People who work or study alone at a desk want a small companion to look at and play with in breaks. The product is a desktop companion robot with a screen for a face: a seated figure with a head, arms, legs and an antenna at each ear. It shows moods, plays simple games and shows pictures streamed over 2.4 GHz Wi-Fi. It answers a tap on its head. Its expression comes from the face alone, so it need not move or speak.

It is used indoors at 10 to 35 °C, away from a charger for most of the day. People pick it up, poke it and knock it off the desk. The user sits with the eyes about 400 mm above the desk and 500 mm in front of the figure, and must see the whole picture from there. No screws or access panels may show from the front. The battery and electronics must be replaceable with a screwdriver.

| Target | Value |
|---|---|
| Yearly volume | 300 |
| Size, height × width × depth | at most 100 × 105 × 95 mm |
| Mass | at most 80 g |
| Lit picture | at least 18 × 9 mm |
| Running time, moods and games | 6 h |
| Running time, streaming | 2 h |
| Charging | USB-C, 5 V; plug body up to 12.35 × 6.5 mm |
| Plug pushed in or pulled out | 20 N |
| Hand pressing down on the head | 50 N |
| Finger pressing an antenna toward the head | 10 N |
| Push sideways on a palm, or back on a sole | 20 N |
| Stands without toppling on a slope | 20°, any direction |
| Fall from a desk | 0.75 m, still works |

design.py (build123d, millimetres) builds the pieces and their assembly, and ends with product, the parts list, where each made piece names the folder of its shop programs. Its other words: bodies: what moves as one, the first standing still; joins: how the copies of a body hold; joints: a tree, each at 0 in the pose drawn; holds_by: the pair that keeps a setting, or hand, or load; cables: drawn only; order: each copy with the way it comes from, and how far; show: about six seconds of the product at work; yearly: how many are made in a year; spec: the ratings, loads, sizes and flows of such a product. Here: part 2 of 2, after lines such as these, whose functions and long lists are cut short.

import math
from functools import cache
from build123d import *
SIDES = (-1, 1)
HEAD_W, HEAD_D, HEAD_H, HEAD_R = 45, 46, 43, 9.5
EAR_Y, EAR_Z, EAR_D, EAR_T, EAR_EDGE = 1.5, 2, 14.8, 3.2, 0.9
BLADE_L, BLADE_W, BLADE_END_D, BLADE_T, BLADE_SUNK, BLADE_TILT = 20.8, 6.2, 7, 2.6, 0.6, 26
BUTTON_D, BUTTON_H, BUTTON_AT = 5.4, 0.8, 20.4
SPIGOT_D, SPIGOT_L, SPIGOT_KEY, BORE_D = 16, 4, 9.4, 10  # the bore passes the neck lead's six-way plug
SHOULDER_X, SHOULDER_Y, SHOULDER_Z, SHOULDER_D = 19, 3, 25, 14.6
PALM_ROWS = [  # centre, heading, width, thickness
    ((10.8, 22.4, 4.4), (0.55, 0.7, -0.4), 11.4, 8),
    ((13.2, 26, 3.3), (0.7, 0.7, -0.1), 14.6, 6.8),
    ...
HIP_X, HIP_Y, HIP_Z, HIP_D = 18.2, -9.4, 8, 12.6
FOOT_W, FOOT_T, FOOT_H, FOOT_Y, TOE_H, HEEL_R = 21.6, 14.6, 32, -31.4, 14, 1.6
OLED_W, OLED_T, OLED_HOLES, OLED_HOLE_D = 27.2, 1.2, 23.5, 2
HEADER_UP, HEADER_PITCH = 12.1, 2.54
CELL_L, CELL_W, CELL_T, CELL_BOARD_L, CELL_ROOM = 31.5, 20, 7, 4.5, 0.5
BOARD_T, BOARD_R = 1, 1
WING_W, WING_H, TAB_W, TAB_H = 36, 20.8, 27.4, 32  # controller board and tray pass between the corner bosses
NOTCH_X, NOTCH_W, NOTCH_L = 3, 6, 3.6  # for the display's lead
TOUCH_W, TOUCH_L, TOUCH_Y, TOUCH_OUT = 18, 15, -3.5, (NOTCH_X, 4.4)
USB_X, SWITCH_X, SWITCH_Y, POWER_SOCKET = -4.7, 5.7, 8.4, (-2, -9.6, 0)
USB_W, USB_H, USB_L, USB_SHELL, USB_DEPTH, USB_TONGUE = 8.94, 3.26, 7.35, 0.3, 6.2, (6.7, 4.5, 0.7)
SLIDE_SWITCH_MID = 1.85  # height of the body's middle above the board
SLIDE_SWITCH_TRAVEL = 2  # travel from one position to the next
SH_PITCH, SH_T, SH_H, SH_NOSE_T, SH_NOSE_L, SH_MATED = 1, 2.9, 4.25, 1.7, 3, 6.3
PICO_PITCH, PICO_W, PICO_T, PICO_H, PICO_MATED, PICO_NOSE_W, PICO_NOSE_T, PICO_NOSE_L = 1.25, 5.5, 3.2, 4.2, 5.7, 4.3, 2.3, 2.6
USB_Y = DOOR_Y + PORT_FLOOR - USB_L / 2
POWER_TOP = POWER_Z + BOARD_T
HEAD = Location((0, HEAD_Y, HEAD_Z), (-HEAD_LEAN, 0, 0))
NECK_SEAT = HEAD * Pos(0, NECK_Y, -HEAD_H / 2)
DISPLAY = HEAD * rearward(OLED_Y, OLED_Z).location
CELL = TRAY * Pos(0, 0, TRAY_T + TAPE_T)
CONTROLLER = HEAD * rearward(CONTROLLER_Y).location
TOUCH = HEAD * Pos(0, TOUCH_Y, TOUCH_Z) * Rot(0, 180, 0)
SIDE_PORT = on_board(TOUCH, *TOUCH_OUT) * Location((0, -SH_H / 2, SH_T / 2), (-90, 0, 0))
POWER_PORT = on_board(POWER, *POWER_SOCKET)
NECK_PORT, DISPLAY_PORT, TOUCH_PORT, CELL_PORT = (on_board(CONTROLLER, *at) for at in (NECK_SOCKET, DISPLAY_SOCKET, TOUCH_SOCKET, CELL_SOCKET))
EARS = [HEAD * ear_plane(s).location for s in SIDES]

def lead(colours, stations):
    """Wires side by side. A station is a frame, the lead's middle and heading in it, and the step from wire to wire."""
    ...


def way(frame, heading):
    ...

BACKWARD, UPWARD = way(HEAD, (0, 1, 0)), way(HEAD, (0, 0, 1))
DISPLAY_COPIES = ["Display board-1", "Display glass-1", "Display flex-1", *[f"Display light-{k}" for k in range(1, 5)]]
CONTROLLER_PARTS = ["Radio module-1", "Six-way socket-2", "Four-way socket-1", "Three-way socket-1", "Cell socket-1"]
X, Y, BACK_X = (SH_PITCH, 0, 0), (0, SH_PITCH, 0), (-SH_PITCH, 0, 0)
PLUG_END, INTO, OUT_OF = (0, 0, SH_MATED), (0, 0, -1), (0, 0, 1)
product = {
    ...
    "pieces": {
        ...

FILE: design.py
        "Cell plug": {"bought": "Molex PicoBlade plug 51021-0300 with crimp contacts, 1.25 mm pitch, 1 A", "material": "nylon", "finish": "white plastic", "grams": 0.06},
        "Screw": {"bought": "TAPPING 2x6"},
        "Small screw": {"bought": "TAPPING 1.4x4"},
    },
    "bodies": {"figure": ["Torso-1"], "slider": ["Switch lever-1"]},
    "joins": [
        # Covers, tray, display and controller are screwed; the power board lies in its grooves, shut in by the torso's cover.
        *[[copy, "Torso-1", "glue"] for copy in ("Left arm-1", "Right arm-1", "Leg-1", "Leg-2", "Head shell-1")],
        *[[f"Ear disc-{k}", "Head shell-1", "glue"] for k in (1, 2)],
        *[[f"Foot-{k}", f"Leg-{k}", "glue"] for k in (1, 2)],
        *[[f"Antenna-{k}", f"Ear disc-{k}", "glue"] for k in (1, 2)],
        # these four peel off: the foams are self-adhesive, and the touch board lies on a transfer tape that isn't drawn
        ["Display mask-1", "Head shell-1", "glue"],
        ["Touch board-1", "Head shell-1", "glue"],
        ["Cell tape-1", "Cell tray-1", "glue"],
        ["Cell-1", "Cell tape-1", "glue"],
        *[[copy, "Power board-1", "solder"] for copy in ("USB socket-1", "Switch body-1", "Charge lamp-1", "Six-way socket-1")],
        *[[copy, "Controller board-1", "solder"] for copy in CONTROLLER_PARTS],
        ["Side socket-1", "Touch board-1", "solder"],
        # the plugs hold by their friction lock and are pulled by hand
        *[[f"{kind} plug-{k}", f"{kind} socket-{k}", "press"] for kind, k in (("Six-way", 1), ("Six-way", 2), ("Four-way", 1), ("Three-way", 1), ("Cell", 1))],
        ["Three-way plug-2", "Side socket-1", "press"],
    ],
    # The figure has no driven axis: neck, shoulders, hips and ears are keyed and glued. The switch's own detent keeps its setting.
    "joints": [{"name": "power", "type": "slide", "on": "figure", "moves": "slider", "at": [SWITCH_X, SWITCH_Y, POWER_TOP + SLIDE_SWITCH_MID],
                "axis": [-1, 0, 0], "range": [0, SLIDE_SWITCH_TRAVEL], "holds_by": ["Switch body-1", "Switch lever-1"]}],
    # Rails: USB-C 5 V, 0.25 A, through a 0.5 A resettable fuse to the charger and, by a diode, to the slide switch, all on the power board.
    #   Cell 3.7 V, charged at 0.12 A: its protection, its lead, a 0.5 A resettable fuse on the controller board, the neck lead, and a transistor
    #   that feeds the switch only while USB is unplugged, so that the charge ends even with the figure on.
    #   Switched 3.4 to 4.7 V, by the neck lead. 3.3 V, 0.6 A at most, from the controller's regulator.
    # Draw: moods and games run with the radio off, 35 mA (processor at 80 MHz 22, display with the eyes lit 12, the rest 1): 9 hours from 315 usable mAh.
    #   Streaming turns the radio on, 0.11 A (0.35 A for moments while sending): 2.9 hours. The boards are sized for this.
    # Display: I2C on IO8 and IO9, display lead. Touch chip: IO1, which wakes the controller, touch lead.
    # Thermistor: the charger's TEMP input, cell lead and neck lead. USB data: IO18 and IO19, neck lead; the firmware is loaded through the port.
    # State of the cell: IO3 reads half the switched rail, so the face shows the charge, warns at 3.5 V and sleeps at 3.4 V (0.1 mA).
    #   The charger lights the lamp in the back, with the switch on or off: red while charging, green when full, dark if the cell is too hot or cold.
    # There is no motor, brake or stop button; the slide switch cuts the load.
    "cables": [
        # neck lead: ground, USB D+, USB D-, switched plus, thermistor, cell plus; its loop lets the power board come out of the back
        *lead(["black", "green", "white", "orange", "yellow", "red"], [
            (POWER_PORT, PLUG_END, OUT_OF, X),
            (POWER_PORT, (0, 3, 10), (0, 1, 0), X),
            (POWER_PORT, (0, 6, 7), INTO, X),
            (POWER_PORT, (0, 9, 4), (0, 1, 0), X),
            (POWER_PORT, (0, 12, 7.4), OUT_OF, X),
            (POWER_PORT, (1, 10, 17), (0.1, -0.2, 1), (0, 1.5 * SH_PITCH, 0)),
            (NECK_SEAT, (0, 0, -6), (0, 0.1, 1), BACK_X),
            (NECK_SEAT, (0, 1, SPIGOT_L), (0, 0.2, 1), BACK_X),
            (NECK_PORT, (-5, -7, 7), (0.4, 0.1, 1), X),
            (NECK_PORT, (-2, -3.6, 11), (0.4, 1, 0), X),
            (NECK_PORT, PLUG_END, INTO, X)]),
        # display lead: data, clock, 3.3 V, ground
        *lead(["purple", "grey", "white", "black"], [
            (DISPLAY, (0, HEADER_UP, OLED_T), OUT_OF, (HEADER_PITCH, 0, 0)),
            (CONTROLLER, (NOTCH_X, TAB_H / 2 - NOTCH_L / 2, -2), OUT_OF, X),
            (CONTROLLER, (NOTCH_X, TAB_H / 2 - NOTCH_L / 2, 7), OUT_OF, X),
            (DISPLAY_PORT, (-2, 3.6, 10.4), (0.5, -1, 0), X),
            (DISPLAY_PORT, PLUG_END, INTO, X)]),
        # touch lead: 3.3 V, signal, ground
        *lead(["red", "green", "black"], [
            (SIDE_PORT, PLUG_END, OUT_OF, X),
            (TOUCH_PORT, (-6, 10, 15), (0.5, -1, 0), X),
            (TOUCH_PORT, PLUG_END, INTO, X)]),
        # the cell's lead: minus, thermistor, plus
        *lead(["black", "yellow", "red"], [
            (CELL, (CELL_L / 2, 0, CELL_T / 2), (1, 0, 0), Y),
            (CELL, (WING_W / 2 + 1.4, 0, CELL_T + 1.2), OUT_OF, Y),
            (CONTROLLER, (WING_W / 2 + 2.2, -5, BOARD_T + PICO_MATED), (0, -0.2, 1), Y),
            (CELL_PORT, (0.1, -2.5, PICO_MATED + 2.5), (-0.1, 1, 0), X),
            (CELL_PORT, (0, 0, PICO_MATED), INTO, (PICO_PITCH, 0, 0))]),
    ],
    "order": [
        {"put": ["Torso-1"]},
        {"group": "power", "steps": [
            {"put": ["Power board-1"]},
            {"put": ["USB socket-1", "Six-way socket-1"], "from": [0, 0, 1], "travel": 10},
            {"put": ["Switch body-1", "Switch lever-1"], "from": [0, 0, 1], "travel": 10},
            {"put": ["Charge lamp-1", "Six-way plug-1"], "from": [0, 0, 1], "travel": 10}]},
        {"put": ["@power"], "from": [0, 1, 0], "travel": 30},
        {"put": ["Torso cover-1"], "from": [0, 1, 0], "travel": 10},
        {"put": [f"Small screw-{k}" for k in range(1, 5)], "from": [0, 1, 0], "travel": 10},
        # the glue of feet, legs and arms sets with the figure sitting on a flat plate, so that seat, heels and palms lie in one plane
        *[step for k, s in zip((1, 2), SIDES) for step in (
            {"group": f"leg {k}", "steps": [{"put": [f"Foot-{k}"]}, {"put": [f"Leg-{k}"], "from": [0, 1, 0], "travel": 10}]},
            {"put": [f"@leg {k}"], "from": [s, 0, 0], "travel": 20})],
        {"put": ["Right arm-1"], "from": [-1, 0, 0], "travel": 20},
        {"put": ["Left arm-1"], "from": [1, 0, 0], "travel": 20},
        {"group": "touch", "steps": [
            {"put": ["Touch board-1"]},
            {"put": ["Side socket-1"], "from": way(TOUCH, OUT_OF), "travel": 10},
            {"put": ["Three-way plug-2"], "from": BACKWARD, "travel": 10}]},
        {"group": "head", "steps": [
            {"put": ["Head shell-1"]},
            {"put": ["Display mask-1"], "from": BACKWARD, "travel": 50},
            {"put": DISPLAY_COPIES, "from": BACKWARD, "travel": 50},
            {"put": ["Small screw-5", "Small screw-6"], "from": BACKWARD, "travel": 50},
            {"put": ["@touch"], "path": [[-6 * v for v in UPWARD], [40 * v for v in BACKWARD]]}]},
        {"put": ["@head"], "from": UPWARD, "travel": 15},
        {"put": ["Cell tray-1"], "from": BACKWARD, "travel": 40},
        {"put": ["Screw-1", "Screw-2"], "from": BACKWARD, "travel": 40},
        {"put": ["Cell tape-1"], "from": BACKWARD, "travel": 40},
        {"put": ["Cell-1", "Cell protection-1"], "from": BACKWARD, "travel": 40},
        {"group": "controller", "steps": [
            {"put": ["Controller board-1"]},
            {"put": CONTROLLER_PARTS, "from": BACKWARD, "travel": 10}]},
        {"put": ["@controller"], "from": BACKWARD, "travel": 30},
        {"put": ["Screw-3", "Screw-4"], "from": BACKWARD, "travel": 30},
        {"put": ["Six-way plug-2", "Four-way plug-1", "Three-way plug-1"], "from": BACKWARD, "travel": 20},
        {"put": ["Cell plug-1"], "from": BACKWARD, "travel": 20},
        {"put": ["Head cover-1"], "from": BACKWARD, "travel": 15},
        {"put": ["Screw-5", "Screw-6", "Screw-7", "Screw-8"], "from": BACKWARD, "travel": 15},
        *[{"put": [f"{name}-{k}"], "from": [s, 0, 0], "travel": 10} for k, s in zip((1, 2), SIDES) for name in ("Ear disc", "Antenna")],
    ],
    "show": [
        {"move": {"power": SLIDE_SWITCH_TRAVEL}, "seconds": 0.7},
        {"move": {"power": 0}, "seconds": 0.7},
        {"light": True, "seconds": 2.2},
        {"light": False, "seconds": 0.2},
        {"light": True, "seconds": 2.2},
    ],
    "spec": {
        "grams": 73,
        "volts": 3.7,
        "watts": 0.13,  # moods and games, radio off; 0.41 while streaming
        "run_hours": 6,  # moods and games, radio off; 2 while streaming; a worn cell still gives both
        "loads": [  # a hand pressed on the crown, a USB-C plug going in and coming out, and a finger against antenna, hand and toe
            {"on": "Head shell-1", "newtons": 50, "way": [0, 0, -1], "at": list((HEAD * Pos(0, TOUCH_Y, HEAD_H / 2)).position)},
            *[{"on": "USB socket-1", "newtons": 20, "way": [0, s, 0], "at": [USB_X, USB_Y, POWER_TOP + USB_H / 2]} for s in SIDES],
            {"on": "Antenna-2", "newtons": 10, "way": [-1, 0, 0], "at": list((EARS[1] * Pos(0, BUTTON_AT, EAR_T - BLADE_SUNK + BLADE_T)).position)},
            {"on": "Left arm-1", "newtons": 20, "way": [-1, 0, 0], "at": list(Vector(SHOULDER_X, SHOULDER_Y) + Vector(PALM_ROWS[2][0]))},
            {"on": "Foot-2", "newtons": 20, "way": [0, 1, 0], "at": [HIP_X, FOOT_Y, FOOT_H - TOE_H / 2]},
        ],
    },
}
